Machine shops want a robot to load and unload their machining centres, so that one person can mind several machines. They need a floor-mounted six-axis industrial robot arm, delivered with its cables, hoses and a loading gripper. The first job is long, light castings, whose lower end must be held up in transit and blown free of chips. Later the same arm will carry other, much heavier tools.

It is a middle-priced product: buyers compare offers, but downtime costs them more than a small saving. The control cabinet exists and isn't part of the work. Processes and suppliers are open.

| Need | Target or limit |
|---|---|
| Volume | 1,500 a year |
| Payload, gripper included | 235 kg, centred 300 mm in front of the tool face |
| Reach, vertical axis to wrist centre | 2.65 m |
| Swing about the vertical | at least 300° |
| Joint speed | main axes at least 80°/s, wrist axes 100°/s |
| Repeatability at the gripped work | ±0.3 mm |
| First work | up to 8 kg, 95 to 105 mm across where held |
| Mass, complete | at most 1,650 kg |
| Base on the floor, sockets included | at most 1,150 × 850 mm |
| Existing floor plate | eight M24 bolts on an 800 mm circle, in four pairs 15° apart; two 16 mm pins on a 750 mm circle |
| Tool face | ISO 9409-1-160-11-M12 |
| Supplies | 400 V drives and 24 V from the cabinet, air at 6 bar |
| Overrun | the three main axes stopped mechanically, without damage |
| Power cut | position still known after a month |
| Emergency | each joint freed singly at the robot, drives off |
| Surroundings | 5 to 40 °C, coolant mist, chips |

# The design

## What the load does to the joints

The worst pose is full stretch. The payload then hangs about 2.83 m from the shoulder: 235 × 9.81 × 2.83 = 6.5 kNm. The arm's own parts add an estimated 6.2 kNm, so axis 2 carries 12.7 kNm.

At the elbow the load sits 1.68 m out and gives 3.9 kNm; with the arm's weight, about 5.2 kNm. At the wrist it sits 200 + 300 = 500 mm from axis 5, which is 1.15 kNm.

The links follow from the reach: 320 mm forward to the shoulder, a 1,135 mm lower arm, a 200 mm elbow offset and a 1,182.5 mm forearm. With the lower arm at its 85° limit, 320 + 1,135 sin 85° + √(1,182.5² + 200²) = 2,650 mm.

## Choices that shape the arm

| Question | Chosen | Weighed against it | Why that loses |
|---|---|---|---|
| Shoulder load | spring balancer | counterweight | 6.7 kNm on a 0.6 m lever needs 1,140 kg |
| Balancer spring | three, nested | one in the same cylinder | about 32 mm wire and 8 active coils go solid near 300 mm; only 223 mm is left |
| Axis 5 gearing | spur train inside a cheek | reducer and motor on the axis | the 190 mm motor would stand out beyond the fork |
| Gripper lines | outside hose with a retractor | through the wrist | needs a hollow reducer on axis 6, with its motor set to one side |

The lower arm is one hollow beam on one side of the shoulder, with walls of about 15 mm. The cables run inside it, entering and leaving through large mouths that also give access to the reducer screws.

## Halving the shoulder torque

The springs have 23, 21 and 18 mm wire, and together about 52 N/mm. They pull with 13 kN at the upright arm and 27 kN at 85°. There the lever is 244 mm, so they return 27.4 × 0.244 = 6.7 kNm. The worst remainder comes at a middle lean, about 6.6 kNm. Neighbouring springs are wound in opposite hands, so they can't mesh.

The outer spring peaks near 720 MPa: 8 × 10,390 × 299 / (π × 23³) × 1.11. It therefore has to be shot-peened and preset.

## Drives, axis by axis

| Axis | Motor and gearing | Static need | Rated / peak, Nm |
|---|---|---|---|
| 1 | 5.5 kW, hollow cycloidal, 184:1 | acceleration only | 4,900 / 11,000 |
| 2 | 5.5 kW, cycloidal, 241:1 | 6,600 | 7,000 / 14,000 |
| 3 | 5.5 kW, cycloidal, 221:1 | 5,200 | 4,900 / 9,800 |
| 4, 5 | 3 kW, three spur stages, 101:1 | about 1,200 | 1,320 / 2,600 |
| 6 | 1.6 kW, cycloidal, 101:1 | depends on load offset | 650 / 1,400 |

Axis 3 is 6% over its rating with the forearm level. The rating stands for life in motion, so this stays open until the heavy tools' duty is known; I report it below.

The reducers' own main bearings carry axes 1, 2, 3 and 6. Taper roller pairs carry the tube shaft, and the tilt housing in the wrist's fork.

The elbow flange has 18 M12 screws at 112 mm radius. Peak torque pushes with 9,800 / 0.112 = 87.5 kN; friction holds 18 × 65 × 0.15 = 175 kN. On the tilt housing, eight M12 at 36 mm hold 78 kN against 72 kN, so two 12 mm dowels back them up.

## Taking the play out of the wrist

Fixed gear centres would leave the boring and tooth tolerances in the play. The pinion bearings of the first two meshes therefore sit in eccentric rings, and the motor slides ±0.45 mm to set the third. With about 0.02 mm in each mesh, play at the joint is 0.9 arcmin.

In the aluminium wrist the rings are shrunk in with 0.08 mm. At 80 °C the seat grows 54 × 0.0006 = 0.03 mm more than the ring, and an H7 bore can be 0.03 mm over size. That leaves 0.02 mm, so it stays tight.

## Making 1,500 a year

Patterns and core boxes pay at this volume, and casting gives hollow links with their bosses in one piece. Welded links would need many joints and stress relief before boring. The castings need draft and, on most large machined faces, 4 mm of stock; the hollow links also need openings for their cores.

| Pieces | Material | Process |
|---|---|---|
| Base, frame, lower arm, arm housing, tube shaft, tilt housing, balancer castings | ductile iron | sand cast, machined |
| Wrist housing, gear and cable covers, support arm, hose arm | aluminium A356 | sand cast, machined |
| Output wheels of axes 4 and 5 | 16MnCr5 | forged, hobbed, case hardened, ground |
| Other gears of axes 4 and 5 | 16MnCr5 | turned, hobbed, case hardened, ground |
| Pull rod | 42CrMo4 | turned, ground, hard chromed |
| Balancer springs | spring steel | hot-coiled, peened, preset |
| Brackets and sheet covers | S235 | laser cut, some bent |
| Gripper plates and fingers | 6061-T6 | laser cut, drilled |
| Finger tips | acetal | cut, drilled |
| Gaskets | NBR | die-cut |

The wrist housing is aluminium because each kilogram at the wrist centre costs axis 3 about 11.6 Nm, and iron weighs 2.6 times as much.

Motors, reducers, bearings, seals, valves and air slides are bought.

## Cables, hoses and position

Power, signal, customer and air sockets sit at the rear of the base. The harness lies inside the base in a loose loop that winds with axis 1, then rises through a 106 mm bore. Wrist cables pass through a 66 mm bore on axis 4. A 10 mm lead in a loop crosses axis 5.

The gripper hose runs from a retractor on the upper arm, with 480 mm of stroke and a pull of about 40 to 470 N.

A battery-backed board reads a resolver on each motor. A second board has six buttons, one per brake, recessed in a guard and sealed by a diaphragm. A freed arm can fall, so a plate under the buttons says to sling or prop it first.

In a power cut the cabinet gives the buttons no 24 V. The robot therefore needs a 24 V battery pack, kept charged beside it, which isn't in the model yet. With the main switch off and the drives' capacitors discharged, which can take minutes, its plug takes the place of the cabinet's cable in the power socket. It feeds only the buttons, and its 2 Ah hold a brake of 0.8 A open for 2.5 hours.

## Holding the casting

Two air slides open to 118 mm between tips and close to 86 mm. At 410 N each and a friction of 0.2, four contacts hold 328 N, before guide losses; 8 kg at twice its weight needs 157 N. Check valves keep the grip if air fails. A sliding arm with 50 mm of stroke supports the work's foot, and its two nozzles clear chips.

## Assembly and service

1. Join base, reducer 1 and frame; close the base and fit motor 1.
2. Add reducer 2, the lower arm and motor 2.
3. Mount the balancer and pin its ear.
4. Add the upper arm, then the wrist.
5. Thread the harness, close the covers, then fit dress pack and gripper.

The balancer is preloaded even at its shortest pull, so it is opened only on a press. Gear covers have jacking threads, and pinions slide out of their motor shafts once a screw is out.

## Verdicts and weak spots

| Target | Verdict |
|---|---|
| 1,500 a year | processes suit it; capacity to be tested |
| 235 kg at 300 mm | can be held: axis 3 needs 5.2 kNm, its motor gives 35 × 221 = 7.7 kNm, and its reducer bears 9.8 kNm at peak. The reducer's rated 4.9 kNm is for life in motion; turning always at 5.2 kNm would leave (4.9 / 5.2)^(10/3) = 82% of that life, to be checked against the heavy tools' duty, which may ask for a larger reducer. Axis 2 needs 6.6 of its rated 7.0 kNm and axis 5 about 1.2 of 1.32; both margins rest on estimated weights, so the arm's parts have to be weighed before release |
| Reach 2.65 m | met, 2,650 mm |
| Swing 300° | met, 340° |
| Speed | geared for 90°/s or more on main axes and 120°/s or more at the wrist; to be tested under load, where axis 2 needs 10.4 kW from a 5.5 kW motor with a 15 kW peak |
| ±0.3 mm | to be tested; the play of axis 5 alone is 0.24 mm at the finger tips, 932 mm away, and with the wrist bent square axis 4 adds as much across it |
| First work | width met, 86 to 118 mm; grip and support to be tested |
| 1,650 kg | budget 1,345 kg; heavier castings could bring about 1,460 kg, to be weighed |
| Base size | met, about 1,026 × 735 mm |
| Floor plate, tool face | met, the hole patterns match |
| Supplies | met, 400 V, 24 V and 6 bar |
| Overrun | missed: axis 1 meets a pin without a cushion; at full stretch and top speed axis 2 brings an estimated 3.6 kJ to a damper good for about 1 kJ; with the lower arm leant far back, axis 3 drives the retractor into the balancer before it meets its damper. Axis 1 needs a buffered stop, sized once its energy at full stretch is worked out, and axis 2 needs dampers and stops for 3.6 kJ that still leave it the 85° on which the reach depends. The retractor has to be set clear of the balancer |
| Month without power | to be tested; 7 Ah allows 9.7 mA |
| Freeing joints | met with the drives off, from the cabinet's 24 V; missed in a power cut until the battery pack is added, which can serve once the drives have discharged. A safe release is missed: there is no enabling switch, and a freed arm can fall, of which only the plate warns. The buttons need a switch in series; its place, and the brake board's circuit for it, have to be worked out |
| Surroundings | sealed covers and warm fits; to be tested |
| Middle price | not costed; castings and bought drives have to be priced at 1,500 a year and set against rival offers |

Other points stay open:

- With the lower arm leant far back, the retractor meets the balancer in the last 16° of axis 3, so the controller's limits must bar that region. They hold neither an overrun nor a freed arm.
- The support arm can meet the lower arm when elbow and wrist are both folded. The controller must bar that pose too; for a freed arm, a stop or more room has to be worked out.
- The hose allows the full range of only one wrist axis at a time, and its bend is tightest at −360° on axis 6. The controller has to limit the wrist axes together, and that bend must be compared with the least radius the hoses and cables allow.
- Thick places in the balancer housing, arm housing and support arm may hold small voids, which the first pours must settle.

The softer stops, a clear place for the retractor, the enabling switch and the battery pack aren't yet drawn in the model that follows. I hold back its release for all four, since the arm delivered for the first castings must later carry the heavy tools too.

design.py (build123d, millimetres) builds the pieces and their assembly, and ends with product, the parts list, where each made piece names the folder of its shop programs. Its other words: bodies: what moves as one, the first standing still; joins: how the copies of a body hold; joints: a tree, each at 0 in the pose drawn; stops: copies that meet at the end of a range; loops: pins that close a linkage; couples: gears, screws, belts and cables; springs: their two ends; order: each copy with the way it comes from, and how far; show: about six seconds of the product at work; stands: false if it is held, hung or bolted down; mounted: what a wall, door or bench holds; yearly: how many are made in a year; spec: the ratings, loads, sizes and flows of such a product; drives: what moves each axis; tools: tool points with their payload; harnesses: wires and cables with their ends, holds and runs, cut to length. Part 1 of 6:

FILE: design.py
"""Six-axis industrial robot, 235 kg payload and 2.65 m reach, with its dress pack and loading gripper."""
import contextlib
import functools
import math
from itertools import combinations

from build123d import *


# ---------------------------------------------------------------- axes
SHOULDER_X, SHOULDER_Z, LOWER_ARM, ELBOW_OFFSET, FOREARM, FLANGE = 320, 780, 1135, 200, 1182.5, 200
POSE = {1: 0, 2: -48, 3: 54, 4: -86, 5: -57, 6: 85}
RANGE = {1: (-170, 170), 2: (-65, 85), 3: (-180, 70), 4: (-300, 300), 5: (-130, 130), 6: (-360, 360)}
SPEED = {1: 100, 2: 90, 3: 90, 4: 170, 5: 120, 6: 190}

# ---------------------------------------------------------------- shop sizes
STOCK, LEAD, PLAY, TIGHT, SNUG = 4, 0.8, 0.04, 0.04, 0.02  # on cast faces; lead-in chamfer; off a spigot; on a pressed shaft; on a bearing seat
DOWEL = 12  # how deep a flange dowel stands in each piece
DIAMOND_PLAY = 0.08  # of a diamond pin over its lands
# Cut and milled edges of pieces too large to tumble are deburred by hand before coating; the break isn't drawn
CORD, GROOVE_W, GROOVE_DEPTH = 2.5, 3, 2  # O-rings: squeezed by 20%, in a groove filled to 82%
PITCH = {3: 0.5, 4: 0.7, 5: 0.8, 6: 1, 8: 1.25, 10: 1.5, 12: 1.75, 16: 2, 20: 2.5, 27: 2}
CORE = {3: 2.5, 4: 3.3, 5: 4.2, 6: 5, 8: 6.8, 10: 8.5, 12: 10.2, 16: 14, 20: 17.5, 27: 25}
CLEAR = {3: 3.4, 4: 4.5, 5: 5.5, 6: 6.6, 8: 9, 10: 11, 12: 13.5, 16: 17.5, 24: 30}
HEAD = {3: 5.5, 4: 7, 5: 8.5, 6: 10, 8: 13, 10: 16, 12: 18, 16: 24}
KEY = {3: 2.5, 4: 3, 5: 4, 6: 5, 8: 6, 10: 8, 12: 10, 16: 14}


def polar(r, angle, about=(0, 0)):
    return (about[0] + r * math.cos(math.radians(angle)), about[1] + r * math.sin(math.radians(angle)))


def ring(r, count, first=0, about=(0, 0)):
    return [polar(r, first + 360 * k / count, about) for k in range(count)]


def grid(us, vs):
    return [(u, v) for u in us for v in vs]


def grown(circles, by):
    return [(u, v, r + by) for u, v, r in circles]


def tangents(circles):
    """The outward angle of the line that leaves each circle for the next, anticlockwise."""
    return [math.degrees(math.atan2(b[1] - a[1], b[0] - a[0]) - math.acos((a[2] - b[2]) / math.dist(a[:2], b[:2])))
            for a, b in zip(circles, circles[1:] + circles[:1])]


def along_rim(circles, count, first=0.5):
    """Evenly spaced places on the outline round the circles, symmetric about the middle of the first arc."""
    angles, legs, spots = tangents(circles), [], []
    for k, (a, b) in enumerate(zip(circles, circles[1:] + circles[:1])):
        turn, p, q = (angles[k] - angles[k - 1]) % 360, polar(a[2], angles[k], a), polar(b[2], angles[k], b)
        legs.append((math.radians(turn) * a[2], lambda t, a=a, start=angles[k - 1], turn=turn: polar(a[2], start + t * turn, a)))
        legs.append((math.dist(p, q), lambda t, p=p, q=q: (p[0] + t * (q[0] - p[0]), p[1] + t * (q[1] - p[1]))))
    total = sum(length for length, _ in legs)
    for k in range(count):
        s = (legs[0][0] / 2 + (k + first) * total / count) % total
        for length, at in legs:
            if s <= length:
                spots.append(tuple(round(v, 1) for v in at(s / length)))
                break
            s -= length
    return spots


# ---------------------------------------------------------------- motors: side, length, spigot, bolt circle, screw, flange, shaft, shaft bore
MOTOR = {"large": (180, 320, 130, 215, 12, 18, 42, 26), "medium": (126, 190, 110, 145, 8, 14, 28, 16), "small": (104, 250, 80, 120, 6, 10, 22, 12)}
MOTOR_SHAFT, SHANK = 18, 28  # the shaft's overhang, and the depth of a pinion's keyed shank in it
MOTOR_KEY, DRAW_THREAD = {"large": 8, "medium": 5, "small": 5}, 34  # key widths, and the end of the draw screw's thread in the shaft
DRAW_SCREW = {"large": (8, 70, -40), "medium": (6, 80, -55), "small": (4, 40, -22)}  # it draws a pinion's shoulder against the shaft: size, length, seat

# ---------------------------------------------------------------- base and axis 1
SKIRT_R, NECK_R, BASE_TOP, FOOT, DECK = 377, 274, 232, 38, 165
FLOOR_BOLTS = [polar(400, 45 + 90 * k + side) for k in range(4) for side in (-7.5, 7.5)]  # 8 x M24 on PCD 800
EYE_BOLTS, GUIDE_HOLES = ring(420, 4, 45), ring(375, 2, 45)
TAIL_X, TAIL_HALF, TAIL_TOP, BOX_X, BACK_SHELL = -450, 128, 162, -627, 36
TAIL_FLANGE, BOX_FLOOR, TUNNEL = 156, 4, (102, 24, 142)  # half the flange that the connector box seals on; the tunnel's half width, sill and roof
HOOD_SCREWS = grid((-145, 145), (26, 86, 146))
BOTTOM_R, BOTTOM_SEAT, BOTTOM_SCREWS, BOTTOM_DRAINS = 348, 10, ring(356, 8, 22.5), ring(24, 4) + ring(326, 8)  # the plate that the loops of axis 1 glide on
SOCKETS = {"power": (30, 85, 50), "signal": (88, 85, 25), "customer": (-40, 85, 25), "air": (-84, 85, 20)}  # y, z, thread
CARRIER_1, CASE_1 = ring(170, 20, 9), ring(245, 30, 174)
CASE_1_ABOVE, CASE_1_BELOW = CASE_1[:17], CASE_1[17:]  # under the cheek and the motor, the screws go in from below
DRAIN_1, DRAIN_Z, DRAIN_FACE = (0, 188), 138, 290  # the oil of axis 1 leaves through the reducer's carrier and a gallery in the base
FLANGE_1, TABLE_R, FLOOR = 290, 284, 375
MOTOR_1, MOTOR_1_SEAT = (-60, 250), 391
SLEEVE_SCREWS, SLEEVE_GROOVE, SLEEVE_FLANGE = ring(70, 2, 45), (116, -15, -12), 156
SLEEVE_SEAT, SLEEVE_FOOT = FLOOR + 1, 138  # the milled face under the cable sleeve's flange, and its lower end
STOP_X, STOP_FOOT, STOP_SCREW_Z, STOP_NECK = 375, 172, 250, 30

# ---------------------------------------------------------------- frame and axis 2
SHOULDER = (SHOULDER_X, SHOULDER_Z)
CHEEK_Y, FLANGE_2, MOTOR_2_SEAT = 92, 105, 225
CASE_2 = ring(195, 30, 6)
# The bow grows out of the table and runs into the cheek. Height; the plan's corners (x, y, radius): flank, near nose, far nose
BOW_ROWS = [(292, (166, -220, 150), (258, -44, 50), (246, 90, 30)), (322, (234, -226, 150), (340, -46, 48), (320, 100, 28)), (348, (262, -220, 150), (396, -46, 46), (380, 122, 26)),
            (400, (282, -210, 150), (428, -40, 42), (422, 160, 24)), (470, (304, -196, 150), (446, -24, 38), (460, 170, 22)), (540, (335, -165, 150), (464, 0, 32), (498, 170, 22)),
            (606, (366, -124, 150), (486, 34, 26), (528, 170, 22)), (650, (380, -100, 150), (484, 56, 24), (526, 166, 22))]
BOW_WALL, TUB_RIM = 16, [(20, 262), (342, 412, 40), (416, 520, 200), (474, 634, 6), (560, 570)]
BOW_RELIEF = [(258, -120), (258, -28), (228, 11)]  # about axis 2: the rim clears the lower arm until the forward damper is squeezed to half its height
CARRIER_2 = [polar(148, pair + 120 * k + side) for k in range(3) for pair in (13, 47, 97) for side in (-6, 6)]
BOX_FACE = 300  # the measurement board's recess on the left side
BOX_SCREWS = grid((66, 175, 285, 394), (402, 598)) + grid((66, 394), [500])
GASKET, SQUEEZED = 1.5, 1.2
CRADLE_X, CRADLE_W = -329, 50
BOARDS, BOARD_Z, BOARD_H = {"measurement": (98, 140), "brake": (252, 110)}, 476, 90  # x of the corner, width
BATTERY, BUTTON_SPOTS, BUTTON_WELL, STANDOFF = (168, 444), grid((25, 55, 85), (52, 74)), 18, 16
BUTTON_GUARD_SCREWS, BUTTON_GUARD_T = [(x, z) for x, z in BOX_SCREWS if x > BOARDS["brake"][0] and z > BOARD_Z], 8
RECESS_DRAIN, RECESS_DRAIN_SEAT = (285, 160), 360  # in the recess's lowest floor
WARNING, WARNING_SPOT = (130, 56, 1), (331, 446)  # the plate under the brake buttons: length, height, thickness; its middle


def board_holes(name):
    return grid((6, BOARDS[name][1] - 6), (6, BOARD_H - 6))


STANDOFFS = [(BOARDS[b][0] + u, BOARD_Z + v) for b in BOARDS for u, v in board_holes(b)] + grid((BATTERY[0] - 45, BATTERY[0] + 45), BATTERY[1:])
BUTTONS = [(BOARDS["brake"][0] + u, BOARD_Z + v) for u, v in BUTTON_SPOTS]

# ---------------------------------------------------------------- balancer
BALANCER_Y, TRUNNION, EAR = -45, (-399, 652), (-248, -44)
CAN_R, CAN_WALL, CAN_REAR, CAN_NOSE, JOURNAL = 176, 11, -185, 388, 197
FORK, PIN_D, PIN_FACE, PIN_SCREWS = 22, 35, BALANCER_Y - 47, ring(27, 2)  # half the milled gap of the lower arm's fork, and its pin
SPRING_SEATS, PISTON_STEPS = {"outer": 328, "middle": 350, "inner": 355}, {"outer": -5, "middle": 0, "inner": 5}  # a step centres each spring at each end
ROD_D, ROD_FRONT, ROD_REAR, PISTON_FACE, PISTON_T = 60, -85, -636, -642, 18
END_SCREWS, CAP_SCREWS, GUIDE_SCREWS, PISTON_SCREWS = ring(181, 8, 22.5), ring(62, 4, 45), ring(66, 6, 30), ring(18, 4, 45)
BLOCK_SCREWS = (-86, 86)
GUIDE_BUSH = (70.06, ROD_D + 0.13, 40)  # pressing closes the bore by 0.05, which leaves 0.1 round the plated rod
# The wiper lies so deep that its lip stays on the rod at the upright arm. Grease goes to the room between the bushes, and along their grooves
WIPER, WIPER_SEAT, GUIDE_END, GUIDE_NIPPLE, GREASE_WAY = (ROD_D - PLAY, 74, 8), -9, -242, (-44, 0), -58
# The balancer pulls with 13 kN at the upright arm and 27 kN at 85 degrees. Its springs are of alternate hands, so that they can't mesh.
SPRINGS = {"outer": dict(wire=23, outer=322, active_coils=5.5, free_length=780, hand="right"), "middle": dict(wire=21, outer=268, active_coils=7, free_length=770, hand="left"),
           "inner": dict(wire=18, outer=216, active_coils=8.75, free_length=730, hand="right"), "retractor": dict(wire=5.2, outer=88, active_coils=14.5, free_length=655)}

# ---------------------------------------------------------------- lower arm
# along the arm; outer face: y, rear x, front x; rear edge: x, y; front edge: x, y; inner face: y, bevel
ARM_ROWS = [(0, -122, -170, 170, -180, -110, 180, -110, 0, 12), (100, -137, -150, 143, -166, -104, 198, -86, 0, 14),
            (200, -149, -126, 136, -154, -100, 220, -64, 0, 18), (300, -155, -89, 131, -152, -98, 227, -58, 0, 24),
            (420, -166, -55, 122, -156, -106, 213, -70, -5, 30), (680, -228, -62, 94, -168, -168, 188, -136, -80, 24),
            (840, -270, -73, 80, -173, -211, 176, -180, -136, 14), (950, -296, -85, 75, -174, -240, 168, -208, -160, 14),
            (1015, -306, -100, 80, -164, -256, 164, -222, -171, 14), (1135, -268, -141, 141, -150, -257, 150, -257, -175, 12)]
ARM_WALL, SHOULDER_R, ELBOW_R, ELBOW_FACE = 15, 180, 150, -175
ELBOW_FLOOR, ELBOW_FLOOR_R, ELBOW_BLEND_R = ELBOW_FACE - 23, 130, 190  # inside the arm, the flange is flat under the screws of reducer 3, and tapers into the wall
CARRIER_3 = [polar(112, 90 + 120 * k + 11.5 * (n - 2.5)) for k in range(3) for n in range(6)]
ARM_POCKETS = [((62, 330), (58, 362)), ((-36, 350), (-40, 382)), ((30, 968), (48, 964)), ((-66, 935), (-48, 935)), ((-38, 256), (-38, 258))]
ARM_BOSSES = [((52, 700), (52, 702)), ((-40, 505), (-6, 507)), ((-22, 936), (4, 940))]
CHAFE_PAD, OVERRUN = (-138, 775), 2  # the dampers meet their stops 2 degrees past the range
PADS = {"Shoulder damper": (60, 30, 16), "Wrist damper": (32, 18, 8)}  # dampers that are pressed along their axis: diameter, height, stud
SHOULDER_DAMPERS = [(0, "-Z", -45, (-232, 40)), (42, "+X", -30, (55, 243))]  # rear and forward, each on a lug of the lower arm: turn about axis 2, side, level, place
LUG_R, LUG_ANGLES, LUG_FACE, ELBOW_RELIEF = 218, (12, 58), -164, -170  # the arm housing's stop lug, and the flat that it sweeps over
# Each elbow damper lies in a milled pocket, and the lug presses it squarely against an iron anvil between the two; its screw only keeps it there.
# Squeezed to half its length it takes about 1200 J with 70 kN at the end; axis 3 brings 1010 J at top speed and rated load
BUFFER, BUFFER_SEAT, BUFFER_SCREW, ANVIL_TOP = (70, 52, 28), ELBOW_RELIEF - 3, (52, 0), -146  # length, width, height
BUFFER_WAYS = [(angle - end + s * OVERRUN, s) for angle, end, s in zip(LUG_ANGLES, RANGE[3][::-1], (-1, 1))]


def on_buffer(k, along, out=0):
    """A place on the lower arm, from the middle of the face of an elbow damper: along it, and away from axis 3."""
    angle, s = BUFFER_WAYS[k]
    return polar(along, angle + 90 * s, polar(LUG_R + out, angle, (0, LOWER_ARM)))


BUFFER_SCREWS = [on_buffer(k, *BUFFER_SCREW) for k in (0, 1)]

# ---------------------------------------------------------------- arm housing, about axis 4 above axis 3
ELBOW = (0, -ELBOW_OFFSET)
BARREL_R, NOSE_X, FLANGE_3, MOTOR_3_SEAT, GEAR_FLOOR_4 = 132, 318, -108, 95, -115
CASE_3 = ring(150, 20, 13)
FRONT_BEARING_X, TUBE_END, TUBE_BORE, COLLAR_R = 258, 717.5, 75, 124
TUBE_SCREWS, TUBE_DOWEL, TUBE_PILOT, WHEEL_4_SCREWS, WHEEL_4_SPIGOT = ring(111, 12, 15), ring(111, 1), 170, ring(52, 12, 15), 84
HATCH_X, DOME_X, CHIN_X, CHIN = 455, -248, 305, (50, -132)
POSTS, POST_SEAT = grid((95, 215), (8, 112)), 150
TRACK_BORE, TRACK_WIDTH = 168, 23  # the hardened ring that the tube seal runs on, shrunk onto the tube shaft

# ---------------------------------------------------------------- spur train of axes 4 and 5, output stage first: module, pinion, wheel
# At 1320 and 2600 Nm the output stage has 290 and 570 MPa at the root, 1150 and 1610 MPa on the flank.
STAGES, SHIFTS = [(3, 16, 74), (2, 19, 81), (1.5, 18, 92)], (0.3, 0, 0)  # the pinion's profile shift is taken off its wheel
WHEEL_Z = [(2, 42), (43, 63), (16, 34)]  # heights over the gear room's floor
GEAR_JOINT, GEAR_TOP, MOTOR_FACE = 32, 65, -20
# Each tooth is BACKLASH thin. Eccentric rings round the pinions' bearings set the first two meshes to 0.02, which is 0.9 arcmin at the joint.
# Then the motor is slid along its oblong pilot until its own mesh has 0.02 to 0.04, and screwed down. The rings take up 0.3 of that travel at most.
BACKLASH, END_FLOAT, SHIM = 0.01, 0.3, 1
RING_D, THROW, MOTOR_SLIDE = 54, 0.15, 0.45
# Steel rings go into aluminium frozen, with the casting at 120 C. At 80 C it has grown by 0.0006 of a diameter more than they, and they are still tight:
# an eccentric ring in the largest H7 bore then holds 40 Nm, where the peak tooth load turns it with 3.5 Nm.
WARM_RING_SEAT, WARM_CUPS = RING_D - 0.04, {"Gear cheek": 0.14, "Cable cheek": 0.12}
HUB_D, SHRINK_FIT = 38, 0.08  # the middle wheel's seat holds 850 Nm without its key, and carries 560 Nm at most


def shaft_places(ways):
    places = [(0, 0)]
    for (module, pinion, wheel), way in zip(STAGES, ways):
        places.append(polar(module * (pinion + wheel) / 2, way, places[-1]))
    return places


WAYS = {4: (-29, 41, 0), 5: (180, 180, 180)}
SHAFTS = {axis: shaft_places(ways) for axis, ways in WAYS.items()}
RING_SEATS = {axis: [polar(THROW, direction + 90, spot) for direction, spot in zip(WAYS[axis], SHAFTS[axis][1:3])] for axis in WAYS}
GEAR_ROOM_4 = [(0, 0, 117), (*SHAFTS[4][1], 89), (*SHAFTS[4][3], 66), (*SHAFTS[4][2], 84)]
COVER_4_SCREWS, COVER_4_DOWELS, COVER_4_RING = along_rim(grown(GEAR_ROOM_4, 12), 16), along_rim(grown(GEAR_ROOM_4, 13), 2, 0), grown(GEAR_ROOM_4, 4)
COVER_4_JACKS = along_rim(grown(GEAR_ROOM_4, 13), 2)

# ---------------------------------------------------------------- wrist, about its centre
CABLE_CHEEK, GEAR_CHEEK = [(0, 0, 145), (-345, 0, 100)], [(0, 0, 150), (-320, 0, 96)]
GEAR_FLOOR_5, GEAR_GAP, GEAR_CROWN, CABLE_GAP, CABLE_JOINT = 120, 107, 206, -97, -135
GEAR_COVER_SCREWS, CABLE_COVER_SCREWS = along_rim(grown(GEAR_CHEEK, -14), 28), along_rim(grown(CABLE_CHEEK, -15), 14)
COVER_5_DOWELS, COVER_5_RING = along_rim(grown(GEAR_CHEEK, -13), 2, 0), grown(GEAR_CHEEK, -22.5)
COVER_5_JACKS = along_rim(grown(GEAR_CHEEK, -14), 2)
WHEEL_5_DOWELS, JOURNAL_SCREWS, WHEEL_5_SEAT = ring(36, 2), ring(31, 6, 30), 18
WHEEL_5_SCREWS = [spot for k, spot in enumerate(ring(36, 10)) if k % 5]
TILT_R, TILT_GEAR, TILT_CABLE, MOTOR_6_SEAT, FLANGE_6 = 85, 78, -94, 74, 150
CASE_6, CARRIER_6 = ring(77, 16, 11.25), [spot for k, spot in enumerate(ring(39, 12)) if k % 6]
WRIST_DAMPER, WRIST_DAMPER_FOOT = (-125, 90), 44  # x and y, and z to either side
TOOL_HOLES = ring(80, 12, 90)  # ISO 9409-1-160-11-M12; the first is the dowel hole

# ---------------------------------------------------------------- dress pack, on the arm housing
DECK_Z, DECK_T, RAIL = 215, 10, 45
RAIL_Y, RAIL_X, RAIL_SCREWS = (45, 169), (-280, 515), (-200, 150, 340)
RETRACTOR, SADDLES, HOSE_D, PAY_OUT = (107, 332), (-160, 480), 52, 480
SLIDER, SLIDER_GRIP = 32, 44  # the slider's spring seat, and the end of the bore that holds the hose
COLLAR, HOSE_TAIL, TRUMPET_SCREWS, END_T = 26, (64, 8), ring(42.5, 4, 45), 8  # the conduit collar's length, and the tail that it grips: diameter, length
SADDLE_FOOT = DECK_Z + DECK_T + RAIL - RETRACTOR[1]
RETRACTOR_SPRING = SADDLES[1] - SADDLES[0] - SLIDER
VALVES, VALVE_SCREWS, AIR_UNIT, AIR_SCREWS = (-22, 6), grid((-112, 142), [0]), (230, 240), grid((-88, 88), (-22, 22))
DECK_VALVES, MANIFOLD = grid((-75, -25, 25, 75), [0]), (-102, 132, 38)  # two valves work the support arm, and two its nozzles; the manifold's ends and height
AIR_TOP, AIR_FITTINGS = 222, {"Air outlet": -58, "Regulator knob": 10, "Pressure switch": 50}
DRESS_T, DRESS_SCREWS, GUARD_SCREWS = 8, [(-306, 612), (-313, 480)], grid((-350, -120), [660])
STAY_X, STAY_SCREWS = -476, grid([-502], (636, 680))
DRESS_CLAMP, DECK_CLAMP, DECK_CLIPS = (-58, 716), (-150, 400), [(330, 390), (388, 105)]
DRESS_CLAMP_SCREWS, DECK_CLAMP_SCREWS = ring(20, 2, 90, DRESS_CLAMP), ring(33, 2, 90, DECK_CLAMP)
DECK_EYE, DECK_EYE_SCREWS, TUBE_PLUGS, PLUG_LEAN = (385, 195), grid([0], (-12, 12)), grid([0], (360, 605)), 23
AIR_ELBOW_Y, EARTH_Y, BASE_EARTHS = 204, 130, grid((113, -113), [124])
HOSE_ARM_X, HOSE_ARM_T, HOSE_ARM_SEAT, HOSE_ARM_R, HOSE_ARM_NECK = 11.5, 36, 200, 118, -208
PINCH, PINCH_FACE, PINCH_END, SLIT = grid((-114, 114), [0]), 22, 124, 3  # the screws that draw the hose arm's two halves together
BAR_X, BAR_D, BAR_END, BAR_SPIGOT, BAR_SCREW = HOSE_ARM_X + HOSE_ARM_T / 2, 30, -440, (20, 40), (0, -186)
HOLDER, HOLDER_LEAN, HOLDER_FOOT, HOLDER_SPAN, HOLDER_SCREWS = (-135, -422), 57, 58, (-438, -362), grid([27], (-420, -380))
WEAR_RINGS = [((-135, 58, -445), (-0.07, 0.76, 0.65)), ((-125, 205, -294), (0.13, 0.68, 0.72))]  # on the hose, from the tool flange: place and direction

# ---------------------------------------------------------------- where the harness is held
CLIP_BOSS, STUD, CLAMP_BLOCKS, STAY_TOP = 18, {6: 7.5, 8: 10, 10: 16, 16: 18}, [(59, 40, 42), (86, 66, 66)], (214, -118)
GROMMETS, INLET = {23: 40, 29: 50}, (190, 470)  # the hole for each bundle
# Each cable has a slit bore of its own, 0.3 under its size: two motor cables in the middle, and the thin cables round them
GROMMET_SQUEEZE = 1.2  # on the radius, a tenth of the rubber's wall
GROMMET_MIDDLE, GROMMET_BORES = 11.6, {23: (4.7, 5.4) * 2, 29: (4.7, 5.4) * 4 + (6.1, 6.1)}
BASE_CLIPS, BASE_CLIP_Z = {"main": (-270, 28), "service": (-270, -36)}, 100
FLOOR_CLIPS = {"main": (112, -12), "service": (-66, 94)}
ARM_CLIPS = {"main": [(62, 330), (30, 968)], "service": [(-36, 350), (-66, 935)]}
SHOULDER_BRACKET, SHOULDER_CLAMP, BRACKET_SCREWS = (141, -135), (35, 142), grid([2], (-14, 14))
ELBOW_SEAT, ELBOW_CLAMP, ELBOW_SCREWS, STAY_FACE, STAY_HOLES = 128, (296, -96), grid((170, 250), [-46]), -136, grid((212, 246), (30, 58))
HOUSING_CLIPS = {"wrist": ("+Z", 130, (-122, 150)), "motor 3": ("+Y", 142, (190, -20))}
GLAND, JUNCTION_X, JUNCTION = (120, 246), 270, (-20, -205)
WRIST_CLIP, LOOP_CLIP, WRIST_PLUGS, LEAD_D, LEAD_SEAL_Y = (-222, -22), (40, -76), {"motor": (-92, -152, -72), "resolver": (-92, -160, -46)}, 10, -116

# ---------------------------------------------------------------- gripper, on the tool flange
BACK_X, FRONT_X, BOX_HALF, SHELVES, GRIPS = 160, 520, 105, (214, -238), (154, -142)
SPACER_SCREWS, GRIP_Y, SLIDE_SCREWS = ring(55, 6), -66, grid((-29.5, 29.5), (-60, 30))
SPACER_SPIGOT, SPACER_DOWELS = 88, [polar(62, angle) for angle in (30, 150)]  # the pins fit one way only
GRIPPER_RAIL_X, GRIPPER_RAIL_Y, GRIPPER_RAIL_SCREWS = BACK_X - RAIL / 2, -55, (125, 190)
SHELF_SCREWS = {"-X": (-90, 40, 90), "+X": (-90, 0, 90)}  # at the back, the driver passes beside the hose arm
COUPLING_D, COUPLING_SPLIT, COUPLING_FLAT = 160, 115, -70
MODULE, MODULE_SCREWS, MODULE_SOCKET = (43, 70, 52), grid([0], (-25, 25)), (51, 22, 35, 24)  # a half of the feed-through: length, width, height; its sockets: offset, height, lean, reach
MODULE_X = [COUPLING_SPLIT + s * MODULE[0] / 2 for s in (-1, 1)]
POST, POST_SCREWS, WALL_T, WALL_SCREWS = (35, 20), (-150, 0, 150), 8, grid((BACK_X + 37.5, FRONT_X + 7.5), (-70, 50))
GRIPPER_VALVES, VALVE_BASE_SCREWS, VALVE_LEVELS, VALVE_OUTLETS = (310, -77), grid((-65, 75), [34]), (17, 39), (-10, 10)
EXHAUST, COIL_SCREWS = (38, 40), grid([0], VALVE_LEVELS)
IO_BOX, IO_SCREWS, SIGNAL_BOX_SCREWS = (352, -32), grid((-54, 54), [0]), grid([0], (-45, 45))
REGULATOR, REGULATOR_SCREWS = (397, 100), grid((-14, 14), [0])
SENSOR_BOX, SENSOR_PORTS, SENSOR_CLIP, PART_SENSOR, PART_SENSOR_SCREWS = (416, 0), (-4, 15, 34), (-45, 5), (30, 188), grid([0], (-15, 15))
FINGER, FINGER_SCREWS, TIP_X, TIP_SCREWS = (72.5, 222, 18, 20), grid((79, 92), [0]), 197, grid((-10, 10), [0])  # on its slide: root, tip, height, width
WORK_STOP_SCREWS, HOLDING_VALVE = grid((-13, 13), [43]), (40, 14)
JAW_SWITCH = (18, -38)  # in the slot on a slide's side
STRIPS, STRIP_SCREWS = {"upper": ((20, 233), 22), "lower": ((35, -304), 10)}, (-24, -4, 24)  # on each docking plate: place and slope
BARS, BAR_SCREWS = {"upper": (40, 158), "lower": (48, -224)}, grid([0], (-26, 26))
SKID_SCREWS = grid((215, 485), (-45, 70))

# ---------------------------------------------------------------- support arm: it slides under the foot of the gripped work, and blows the chips off it
CARRIER_T, CARRIER_SCREWS = 8, grid([GRIPPER_RAIL_X], (-345, -380, -415))
RAM_Z, RAM_HEIGHT, RAM_ENDS, RAM_COVER, RAM_TRAVEL = -510, 27, (-5, 150), 28, (-20, 30)  # the air cylinder; its axis lies RAM_HEIGHT over the carrier
RAM_COVERS, RAM_SCREWS = grid((RAM_ENDS[0] + RAM_COVER / 2, RAM_ENDS[1] - RAM_COVER / 2), [RAM_Z]), grid([0], (-18, 18))
GUIDES, GUIDE_BLOCK, GUIDE_BLOCK_SCREWS, GUIDE_ROD = grid([115], (RAM_Z + 55, RAM_Z - 55)), (110, 40, 50), grid((-40, 40), (-12, 12)), (16, 175)
ARM_ROOT, ARM_ROOT_T, ARM_TOP, ARM_WEB, ARM_WIDTH, ARM_GAP = 200, 12, -418, 8, 64, 2
HOSE_POST, CARRIER_POSTS, ARM_POSTS = 60, grid((62, 92), [-626]), grid((190, 222), [-606])
NOZZLES = grid([530], (-446, -478))  # behind the web

# ---------------------------------------------------------------- bought drives
# axis; case: diameter, flange diameter, (front, flange from, flange to, rear); carrier: diameter, face, pilot; input gear: diameter, from, to; bore
REDUCERS = {1: ("Z", 450, 520, (178, 255, FLANGE_1, 324.8), 400, DECK, 0, (84, 325, 345), 130),
            2: ("Y", 360, 420, (5, 75, FLANGE_2, 150), 324, 0, 250, (40, 154, 170), 0),
            3: ("Y", 270, 326, (-171, -133, FLANGE_3, -80), 244, ELBOW_FACE, 180, (40, -78, -64), 0),
            6: ("Z", 135, 170, (2, 4, 24, 58), 116, 0, 50, (20, 60, 70), 0)}
CASE_HOLES = {1: [(12, CASE_1_ABOVE), (CLEAR[12], CASE_1_BELOW)], 2: [(CLEAR[12], CASE_2)], 3: [(CLEAR[12], CASE_3)], 6: [(CLEAR[6], CASE_6)]}
CARRIER_HOLES = {1: (16, CARRIER_1, 30), 2: (16, CARRIER_2, 30), 3: (12, CARRIER_3, 26), 6: (10, CARRIER_6, 20)}
CASE_DOWELS, CARRIER_DOWELS = {1: ring(245, 1), 2: ring(195, 1, 180), 3: ring(150, 1, 184), 6: []}, {1: ring(170, 1), 2: ring(148, 1, 72), 3: ring(108, 1, 30), 6: ring(39, 2)}
RATIO = {1: 184, 2: 241, 3: 221, 6: 101}
BEARINGS = {"Front tube": ("taper roller bearing 32930", 150, 210, 38, 3900), "Rear tube": ("taper roller bearing 32926", 130, 180, 32, 2400),
            "Gear cheek": ("taper roller bearing 32920", 100, 140, 25, 1150), "Cable cheek": ("taper roller bearing 32916", 80, 110, 20, 560),
            "Pinion": ("cylindrical roller bearing NJ 204 C4", 20, 47, 14, 115), "Trunnion": ("sealed ball bearing 6310-2RS", 50, 110, 27, 1080),
            "Ear": ("sealed spherical roller bearing 22308 with grease groove W33", 40, 90, 33, 1050)}  # bore, outside, width, grams
SEAT = {name: sizes[2] - WARM_CUPS.get(name, SNUG) for name, sizes in BEARINGS.items()}
SEALS = {"Sleeve seal": (120, 150, 12), "Tube seal": (180, 215, 15), "Cable tube seal": (75, 100, 10), "Gear cheek seal": (95, 125, 12), "Cable cheek seal": (80, 100, 10)}

# ---------------------------------------------------------------- oil plugs (side, level, place, depth) and tapped holes for brackets (side, level, places, size, depth)
CRADLE_Y = [BALANCER_Y + s * (JOURNAL - 2 + CRADLE_W / 2) for s in (-1, 1)]
OIL_PLUGS = {"frame": [("+Z", 1040, (302, 158), 90), ("+Z", FLOOR - 1, (-150, -110), 20)],
             "arm housing": [("-Z", -366, (0, -72), 42)],
             "gearbox cover": [("-X", GEAR_FLOOR_4 - GEAR_TOP - 21, spot, 16) for spot in ((250, 30), (130, -130))],
             "wrist cover": [("+Y", GEAR_CROWN - 1, spot, 16) for spot in ((-320, 0), (70, 0))],
             "tilt": [("-Z", -82, (106, 6), 22)]}
# Drain, level and fill holes with taper plugs (side, level, place, depth)
OIL_PORTS = {"base": [("+Y", DRAIN_FACE, (DRAIN_1[0], DRAIN_Z), DRAIN_FACE - DRAIN_1[1])],
             "frame": [("-X", 2 - TABLE_R, (0, 338), 64), *(("+Y", MOTOR_2_SEAT - 4, polar(162, angle, SHOULDER), 44) for angle in (-90, 20))],
             "arm housing": [("-X", -125, (32, ELBOW[1] + z), 52) for z in (0, 34)],
             "tilt": [("+Z", TILT_R, (104, 0), 24)],
             "guide": [("+X", 49, (0, GREASE_WAY), 47 - GUIDE_NIPPLE[0])]}  # drilled across the bore into the grease way
# With an axis at zero, the two holes on its two links stand in line, and a gauge with two pins goes into both (side, level, place)
ZERO_HOLES = {"base": [("-Y", -NECK_R - 1, (0, 214))], "frame": [("-Y", 3 - TABLE_R, (0, 262)), ("+X", SHOULDER_X + 239, (130, SHOULDER_Z))],
              "lower arm": [("+X", SHOULDER_R, (-24, 0)), ("-X", -ELBOW_R, (ELBOW_FACE - 24, LOWER_ARM))], "arm housing": [("-X", -171, (-72, ELBOW[1])), ("-Y", -122, (284, 0))],
              "tube shaft": [("-Y", -102, (358, 0))], "wrist": [("+X", GEAR_CHEEK[0][2], (122, 0))], "tilt": [("+X", FLANGE_6 - 4, (95, 0)), ("+Z", TILT_R, (136, 0))], "disc": [("+Y", 100, (0, -9))]}
BRACKET_HOLES = {"base": [("-X", TAIL_X, BASE_EARTHS, 6, 12)],
                 "frame": [("-Y", CRADLE_Y[0] - CRADLE_W / 2, DRESS_SCREWS, 10, 21), ("-Y", 98, [(350, 1022)], 16, 22), ("+Z", FLOOR, list(FLOOR_CLIPS.values()), 8, 12.5),
                           ("+Z", FLOOR, [(SHOULDER_BRACKET[0] - u, SHOULDER_BRACKET[1] - v) for u, v in BRACKET_SCREWS], 6, 14)],
                 "arm housing": [("+Z", ELBOW_SEAT, ELBOW_SCREWS, 6, 10), ("-Y", STAY_FACE, STAY_HOLES, 6, 10), ("+X", JUNCTION_X, [(JUNCTION[0] + u, JUNCTION[1]) for u, _ in IO_SCREWS], 6, 14),
                                 ("+X", CHIN_X, [CHIN], 12, 15), *((side, level, [spot], 8, 13) for side, level, spot in HOUSING_CLIPS.values())],
                 "tilt": [("-Z", -TILT_R, [(83, 6)], 8, 13)],
                 "wrist": [("-Y", -112, [WRIST_CLIP], 6, 9.5), ("-Y", CABLE_JOINT, [LOOP_CLIP], 6, 10), *((side, s * WRIST_DAMPER_FOOT, [WRIST_DAMPER], 8, 13) for side, s in (("+Z", 1), ("-Z", -1)))]}


# ================================================================ sketches and features
# A sketch on axis X lies in (y, z), on Y in (x, z), on Z in (x, y). "+Y" is the side that a tool comes from.
FEATURES = []  # the features of the pieces built so far, with their sizes


def feature(kind, **sizes):
    FEATURES.append(dict(kind=kind, **sizes))


def point(axis, level, spot=(0, 0)):
    u, v = spot[:2]
    return Vector({"X": (level, u, v), "Y": (u, level, v), "Z": (u, v, level)}[axis[-1]])


def way(side):
    return point(side, -1 if side[0] == "-" else 1)


def on(side, level, spot=(0, 0)):
    """The place on a face, with z out of it."""
    return Plane(point(side, level, spot), point(side, 0, (1, 0)), way(side)).location


def laid(axis, level, sketch):
    return Pos(point(axis, level)) * {"X": Plane.YZ, "Y": Plane.XZ, "Z": Plane.XY}[axis[-1]].location * sketch


def outline(corners, radius=0):
    """A polygon; a corner (u, v, r) is rounded."""
    ends = []
    for a, b, c in zip(corners[-1:] + corners[:-1], corners, corners[1:] + corners[:1]):
        p, r = Vector(b[:2]), b[2] if len(b) > 2 else radius
        u, v = (Vector(a[:2]) - p).normalized(), (Vector(c[:2]) - p).normalized()
        half = math.acos(max(-1, min(1, u.dot(v)))) / 2
        ends.append((p + u * r / math.tan(half), p + (u + v).normalized() * (r / math.sin(half) - r), p + v * r / math.tan(half)) if r else (p,))
    edges = []
    for this, after in zip(ends, ends[1:] + ends[:1]):
        edges += [Edge.make_three_point_arc(*this)] if len(this) > 1 else []
        edges.append(Edge.make_line(this[-1], after[0]))
    return Face(Wire(edges))


def wrap(circles):
    """The outline round circles (u, v, r), given anticlockwise."""
    if len(circles) == 1:
        return Face(Wire.make_circle(circles[0][2], Plane(origin=circles[0][:2])))
    angles, edges = tangents(circles), []
    for k, (a, b) in enumerate(zip(circles, circles[1:] + circles[:1])):
        turn = (angles[k] - angles[k - 1]) % 360
        edges.append(Edge.make_three_point_arc(*(polar(a[2], angles[k - 1] + t * turn, a) for t in (0, 0.5, 1))))
        edges.append(Edge.make_line(polar(a[2], angles[k], a), polar(b[2], angles[k], b)))
    return Face(Wire(edges))


def disc(d, spot=(0, 0)):
    return wrap([(*spot, d / 2)])


def rect(u0, u1, v0, v1, radius=0):
    return outline([(u0, v0), (u1, v0), (u1, v1), (u0, v1)], radius)


def corners(u0, u1, v0, v1, r):
    return [(u1 - r, v0 + r, r), (u1 - r, v1 - r, r), (u0 + r, v1 - r, r), (u0 + r, v0 + r, r)]


def square(side, spot, r):
    return corners(spot[0] - side / 2, spot[0] + side / 2, spot[1] - side / 2, spot[1] + side / 2, r)


def pierced(sketch, *holes):
    """The sketch less holes: (diameter, places) or other sketches."""
    return sketch.cut(*(f for h in holes for f in ([disc(h[0], s) for s in h[1]] if isinstance(h, tuple) else [h]))).face()


def prism(axis, sketch, a, b):
    return Solid.extrude(laid(axis, a, sketch), point(axis, b - a))


def parted(plan, half):
    """A body that draws both ways from z = 0 with one degree; plan(k) is its sketch, set in by k."""
    return Solid.make_loft([laid("Z", z, plan(abs(z) * math.tan(math.radians(1)))).outer_wire() for z in (-half, 0, half)], ruled=True)


def drawn_up(points, a, b, degrees=1.5, radius=4):
    """A body over a polygon, given anticlockwise, whose sides lean in from z = a to b."""
    line = [Vector(p[:2]) for p in points]
    normals = [Vector(0, 0, 1).cross(q - p).normalized() for p, q in zip(line, line[1:] + line[:1])]
    mitres = [(m + n) / (1 + m.dot(n)) for m, n in zip(normals[-1:] + normals[:-1], normals)]
    plan = lambda k: outline([(*tuple(p + m * k)[:2], *given[2:]) for p, m, given in zip(line, mitres, points)], radius)
    return Solid.make_loft([laid("Z", z, plan((z - a) * math.tan(math.radians(degrees)))).outer_wire() for z in (a, b)], ruled=True)


def spun(axis, profile, spot=(0, 0)):
    """A round body from its half section (radius, place on the axis)."""
    return on("+" + axis, 0, spot) * Solid.revolve(Plane.XZ.location * outline(profile), 360, Axis.Z)


def facets(points, radius):
    """The faceted body over the points, with all edges rounded about them."""
    points, sides = [Vector(p) for p in points], {}
    for a, b, c in combinations(points, 3):
        normal = (b - a).cross(c - a)
        if normal.length > 1e-6:
            heights = [(p - a).dot(normal.normalized()) for p in points]
            if max(heights) < 1e-6 or min(heights) > -1e-6:
                sides[tuple(k for k, h in enumerate(heights) if abs(h) < 1e-6)] = normal.normalized() * (1 if max(heights) < 1e-6 else -1)
    faces = []
    for members, normal in sides.items():
        plane = Plane(sum((points[k] for k in members), Vector()) / len(members), z_dir=normal)
        turn = lambda p: math.atan2((p - plane.origin).dot(plane.y_dir), (p - plane.origin).dot(plane.x_dir))
        faces.append(Face(Wire.make_polygon(sorted((points[k] for k in members), key=turn))))
    return Solid(Shell(faces)).offset_3d(None, radius, kind=Kind.ARC)


def pad(axis, sketch, a, b, mode=Mode.ADD):
    extrude(laid(axis, a, sketch), amount=b - a, dir=point(axis, 1), mode=mode)


def cut(axis, sketch, a, b):
    pad(axis, sketch, a, b, Mode.SUBTRACT)


def turn(axis, profile, spot=(0, 0), mode=Mode.ADD):
    revolve(on("+" + axis, 0, spot) * Plane.XZ.location * outline(profile), Axis(point(axis, 0, spot), point(axis, 1)), mode=mode)
    feature("turn", axis=axis, profile=profile)


def stepped(outside, inside=(), edge=LEAD):
    """A half section from steps (diameter, from, to), with its outer corners chamfered."""
    line = [(d / 2, z) for d, *ends in outside for z in ends]
    line += [(d / 2, z) for d, *ends in inside for z in ends][::-1] or [(0, line[-1][1]), (0, line[0][1])]
    profile = []
    for a, b, c in zip(line[-1:] + line[:-1], line, line[1:] + line[:1]):
        size = min(edge, math.dist(a, b) / 3, math.dist(b, c) / 3)
        if b[0] and (b[0] - a[0]) * (c[1] - b[1]) > (b[1] - a[1]) * (c[0] - b[0]):
            profile += [tuple(b[i] + (p[i] - b[i]) * size / math.dist(p, b) for i in (0, 1)) for p in (a, c)]
        else:
            profile.append(b)
    return profile


def cored(part, *rooms):
    """The casting is complete, with its stock; the rooms are its cores, prints included."""
    outside = part.part
    for room in rooms:
        add(room, mode=Mode.SUBTRACT)
    feature("casting", outside=outside, rooms=rooms, blank=part.part)


def mill(side, level, circles, height=STOCK + 1, island=0, tool=20):
    """Clears the outline round the circles down to a level; an island is a round boss that stays."""
    sketch = pierced(wrap(circles), (island, [circles[0][:2]])) if island else wrap(circles)
    cut(side, sketch, level, level + height * (1 if side[0] == "+" else -1))
    feature("mill", side=side, level=level, circles=circles, height=height, island=island, tool=tool)


def groove(side, level, circles):
    """An O-ring's groove, along the outline round the circles."""
    cut(side, pierced(wrap(grown(circles, GROOVE_W / 2)), wrap(grown(circles, -GROOVE_W / 2))), level, level - GROOVE_DEPTH * (1 if side[0] == "+" else -1))
    feature("groove", side=side, level=level, circles=circles, depth=GROOVE_DEPTH)


def neck(d, a, b):
    """A groove plunged on the lathe."""
    cut("Z", pierced(disc(d + 20), disc(d)), a, b)
    feature("neck", d=d, a=a, b=b)


def sink(side, level, spots, profile):
    tool = spun("Z", [(0, profile[0][1]), *profile])
    with Locations(*(on(side, level, s) for s in spots)):
        add(tool, mode=Mode.SUBTRACT)


def seat(side, level, spots, d, depth, lead=LEAD):
    """An H7 bore with a lead-in."""
    sink(side, level, spots, [(d / 2 + lead, 0), *[(d / 2, -lead)] * bool(lead), (d / 2, -depth), (0, -depth)])
    feature("seat", side=side, level=level, spots=spots, d=d, depth=depth, lead=lead)


def lead_in(side, level, spots, d, lead):
    """A chamfer on a bore that is cut from its other end."""
    sink(side, level, spots, [(d / 2 + lead, 0), (d / 2 - 1, -lead - 1), (0, -lead - 1)])
    feature("lead-in", side=side, level=level, spots=spots, d=d, lead=lead)


def drill(side, level, spots, d, depth):
    """Holes through a wall of that depth."""
    sink(side, level, spots, [(d / 2, 0), (d / 2, -depth - 1), (0, -depth - 1 - 0.18 * d * (d <= 25))])
    feature("drill", side=side, level=level, spots=spots, d=d, depth=depth + 1)


def spotface(side, level, spots, d, height):
    """Flat seats at a level, cut down from that height over it."""
    sink(side, level, spots, [(d / 2, height), (d / 2, 0), (0, 0)])
    feature("spotface", side=side, level=level, spots=spots, d=d, height=height)


def tap(side, level, spots, size, depth):
    core, deep = CORE[size], depth + 2 * PITCH[size]
    sink(side, level, spots, [(size / 2, 0), (size / 2, -depth), (core / 2, -depth), (core / 2, -deep), (0, -deep - 0.18 * core)])
    feature("tap", side=side, level=level, spots=spots, size=size, depth=depth, d=core, deep=deep)


def plate(sketch, t, *flanges):
    """Sheet from z = 0 to t. A flange (x of its outside, y from, y to, sketch in y and z) is bent up at a radius of t."""
    pad("Z", sketch, 0, t)
    for x, y0, y1, leaf in flanges:
        s = math.copysign(t, x)
        bend = [Edge.make_three_point_arc((x - 2 * s, (2 - k) * t), (x - (2 - k * 0.5 ** 0.5) * s, (2 - k * 0.5 ** 0.5) * t), (x - (2 - k) * s, 2 * t)) for k in (1, 2)]
        pad("Y", Face(Wire([*bend, *(Edge.make_line(bend[0] @ e, bend[1] @ e) for e in (0, 1))])), y0, y1)
        pad("X", leaf, x - s, x)
    feature("plate", sketch=sketch, t=t, flanges=flanges)

def teeth(stage, wheel, a, b):
    """Involute teeth of 20 degrees, cut into the blank between two heights; a tooth lies on +x."""
    module, count, shift = STAGES[stage][0], STAGES[stage][1 + wheel], SHIFTS[stage] * (-1 if wheel else 1)
    pitch, pressure = module * count / 2, math.radians(20)
    base, root, over = pitch * math.cos(pressure), pitch + (shift - 1.25) * module, pitch + (shift + 1.05) * module
    thick = module * (math.pi / 2 + 2 * shift * math.tan(pressure)) - BACKLASH
    involute = lambda angle: math.tan(angle) - angle
    half = lambda r: math.degrees(thick / (2 * pitch) + involute(pressure) - involute(math.acos(min(base / r, 1))))
    start, edges = max(base, root), []
    for k in range(count):
        at, after = 360 * k / count, 360 * (k + 1) / count
        for s in (-1, 1):
            flank = [polar(r, at + s * half(r)) for r in (start + t * (over - start) for t in ((0, 0.5, 1) if wheel else (0, 0.04, 0.15, 0.3, 0.5, 0.75, 1)))]
            edges += [Edge.make_three_point_arc(*flank[n:n + 3]) for n in range(0, len(flank) - 1, 2)]
            edges += [Edge.make_line(*(polar(r, at + s * half(r)) for r in (root, start)))] if start > root else []
        edges.append(Edge.make_line(polar(over, at - half(over)), polar(over, at + half(over))))
        edges.append(Edge.make_line(polar(root, at + half(root)), polar(root, after - half(root))))
    cut("Z", Face(Wire.make_circle(over + 1), [Wire(edges)]), a, b)
    feature("teeth", module=module, count=count, shift=shift, a=a, b=b)


def keyseat(d, width, a, b):
    """DIN 6885 seat on the +x side of a shaft."""
    mill("+X", d / 2 - width / 2, [(0, a + width / 2, width / 2), (0, b - width / 2, width / 2)], width / 2 + 0.5, tool=width - 2)


def moved(spots, by):
    return [(u + by[0], v + by[1]) for u, v in spots]


def motor_screws(size, spot=(0, 0)):
    return ring(MOTOR[size][3] / 2, 4, 45, spot)


def motor_pilot(axis, side, face):
    """The seat of a spur train's motor: it guides the spigot across the line of centres, and is oblong along it."""
    depth, r = 4.5, MOTOR["medium"][2] / 2 + PLAY
    mill(side, face - depth * (1 if side[0] == "+" else -1), [(*polar(s * MOTOR_SLIDE, WAYS[axis][2], SHAFTS[axis][3]), r) for s in (1, -1)], depth + STOCK)


def fittings(casting):
    """Oil plug seats, zero holes, and the threads for clamps and brackets."""
    for side, level, spot, depth in OIL_PORTS.get(casting, []):
        sink(side, level, [spot], [(6, 1), (6, -15), (5.25, -15), (5.25, -depth), (0, -depth - 3.15)])
        feature("tap", side=side, level=level, spots=[spot], size=12, pitch=1.5, depth=15, d=10.5, deep=depth, jig=True)
    for side, level, spot in ZERO_HOLES.get(casting, []):
        sink(side, level, [spot], [(3, 1), (3, -7), (0, -8.8)])
        feature("drill", side=side, level=level, spots=[spot], d=6, depth=7, jig=True)
    for side, level, spot, depth in OIL_PLUGS.get(casting, []):
        spotface(side, level, [spot], 26, 8)
        drill(side, level, [spot], CORE[12], depth)
        tap(side, level, [spot], 12, 15)
    for holes in BRACKET_HOLES.get(casting, []):
        tap(*holes)
        FEATURES[-1]["jig"] = True


# ================================================================ base and frame
def make_base():
    plan = lambda k: outline([(290, k - 114), (406 - k, k - 114, 12), (451 - k, k - 64, 12), (451 - k, 64 - k, 12), (406 - k, 114 - k, 12), (290, 114 - k)])
    foot = Solid.make_loft([laid("Z", z, plan(k)).outer_wire() for z, k in ((-20, 0), (130, 3))], ruled=True)
    foot &= prism("Y", outline([(280, -30), (460, -30), (460, 41), (404, 50, 20), (352, 110, 20), (280, 124)]), -120, 120)
    recess = Solid.make_loft([laid("Z", z, rect(360 - k, 500, -87 - k, 87 + k, 14)).outer_wire() for z, k in ((FOOT + 2, 0), (170, 3))], ruled=True)
    with BuildPart() as part:
        turn("Z", [(0, -STOCK), (SKIRT_R, -STOCK), (SKIRT_R - 8, 96, 14), (312, 148, 12), (NECK_R + 4, 158, 18), (NECK_R, BASE_TOP, 4), (0, BASE_TOP)])
        pad("X", outline([(-360, -STOCK), (360, -STOCK), (350, 300), (-350, 300)]), -400, 400, Mode.INTERSECT)
        with PolarLocations(0, 4, 45):
            add(foot)
            add(recess, mode=Mode.SUBTRACT)
        cut("Z", disc(1000), -40, -STOCK)
        with Locations(*(Pos(*polar(312, a)) for a in range(-150, 151, 10))):
            add(spun("Z", [(0, 132), (13, 132, 4), (15, 170), (0, 170)]), mode=Mode.SUBTRACT)  # flutes round the shoulder
        for half, a, b in ((TAIL_HALF - 10, TAIL_X, -250), (TAIL_FLANGE + 4, TAIL_X - STOCK, TAIL_X + 23)):
            side_view = outline([(a - 1, -10), (b, -10), (b - 4, 180), (a - 1, 180)])
            add(prism("X", outline([(-half, -STOCK), (half, -STOCK), (half - 4, TAIL_TOP, 8), (4 - half, TAIL_TOP, 8)]), a, b) & prism("Y", side_view, -200, 200))
        add(facets([(x, s * y, z) for s in (-1, 1) for x, y, z in ((-398, 28, 140), (-396, 26, 201), (-300, 28, 140), (-345, 26, 201))], 5))  # lug for the stop pin
        under = spun("Z", [(0, -44), (339, -44), (342, 0), (338, 100, 12), (318, 120, 6), (288, 120, 6), (262, 144, 8), (206, 150, 8), (194, 134, 4), (62, 134), (62, DECK + 9),
                           (211, DECK + 9), (213, DECK + 1), (258, DECK + 1, 6), (260, BASE_TOP + 2), (257, BASE_TOP + 40), (0, BASE_TOP + 40)])
        tunnel = prism("X", rect(-TUNNEL[0], *TUNNEL, 12), TAIL_X - 50, -290)
        shelf = [prism("Z", disc(24, spot), BASE_CLIP_Z - 2, 156) for spot in BASE_CLIPS.values()]  # for the harness clips
        gallery = prism("X", outline([(172, 160), (172, DRAIN_Z - 18, 8), (DRAIN_FACE + 6, DRAIN_Z - 17), (DRAIN_FACE + 6, 160)]), -13, 13)
        add(Solid.make_loft([laid("Z", z, rect(-17 - k, 17 + k, DRAIN_FACE - k, 380, 5)).outer_wire() for z, k in ((DRAIN_Z - 10, 0), (175, 1))], ruled=True), mode=Mode.SUBTRACT)
        cored(part, under + tunnel - shelf - gallery)
        mill("-Z", 0, [(0, 0, 489)])
        mill("+Z", DECK + 5, [(0, 0, 214)])
        seat("+Z", DECK + 5, [(0, 0)], 400, 5)
        seat("+Z", DECK, [(0, 0)], 150, 14)
        seat("+Z", DECK - 14, [(0, 0)], 132, 18, 0)
        drill("+Z", DECK, CARRIER_1, CLEAR[16], 31)
        seat("+Z", DECK, CARRIER_DOWELS[1], 10, DOWEL, 0)
        drill("+Z", DECK, [DRAIN_1], 10, DECK - DRAIN_Z)
        spotface("-Z", DECK - 30, CARRIER_1, 26, 3)
        spotface("+Z", FOOT, FLOOR_BOLTS, 48, 3)
        drill("-Z", 0, FLOOR_BOLTS, CLEAR[24], FOOT + 1)
        seat("-Z", 0, GUIDE_HOLES, 16, 22, 0)  # for the foundation's two guide pins
        spotface("+Z", FOOT, EYE_BOLTS, 38, 3)
        tap("+Z", FOOT, EYE_BOLTS, 16, 29.5)
        mill("-Z", BOTTOM_SEAT, [(0, 0, BOTTOM_R + 2)], BOTTOM_SEAT)
        for u, v in BOTTOM_SCREWS:
            mill("-Z", BOTTOM_SEAT, [(u, v, 12), (0.95 * u, 0.95 * v, 12)], BOTTOM_SEAT)
        tap("-Z", BOTTOM_SEAT, BOTTOM_SCREWS, 6, 12)
        mill("-X", TAIL_X, corners(-TAIL_FLANGE - 12, TAIL_FLANGE + 12, -12, TAIL_TOP + 8, 11), tool=16)
        tap("-X", TAIL_X, HOOD_SCREWS, 6, 14)
        spotface("-Z", BASE_CLIP_Z, list(BASE_CLIPS.values()), 26, 3)
        tap("-Z", BASE_CLIP_Z, list(BASE_CLIPS.values()), 8, 13)
        fittings("base")
    return part.part


def anvil(k, root):
    """The frame's stop for a shoulder damper, square to it. root: further corners, across the damper and behind the face."""
    lean, side, level, spot = SHOULDER_DAMPERS[k]
    place = Pos(point("Y", 0, SHOULDER)) * Rot(0, lean + RANGE[2][k] + OVERRUN * (2 * k - 1), 0) * Pos(point(side, level, spot) + way(side) * (PADS["Shoulder damper"][1] + 5))
    return place * facets([point(side, 0, p) + way(side) * p[2] for p in [(*p, 0) for p in grid((-21, 21), (-21, 21))] + root], 5)


def bow_section(z, flank, near, far):
    return laid("Z", z, outline([(30, -278), flank, near, far, (30, far[1])])).outer_wire()


def tub_section(z, flank, near, far, wall=BOW_WALL):
    front = near[0] + (far[0] - near[0]) * (CHEEK_Y - near[1]) / (far[1] - near[1])
    plan = [(-10, flank[1] + 2 * wall), (flank[0] - 0.5 * wall, flank[1] + 0.9 * wall, flank[2]), (near[0] - 1.2 * wall, near[1] + 0.4 * wall, near[2]), (front - 1.2 * wall, CHEEK_Y + 4, 20), (-10, CHEEK_Y + 4)]
    return laid("Z", z, outline(plan)).outer_wire()
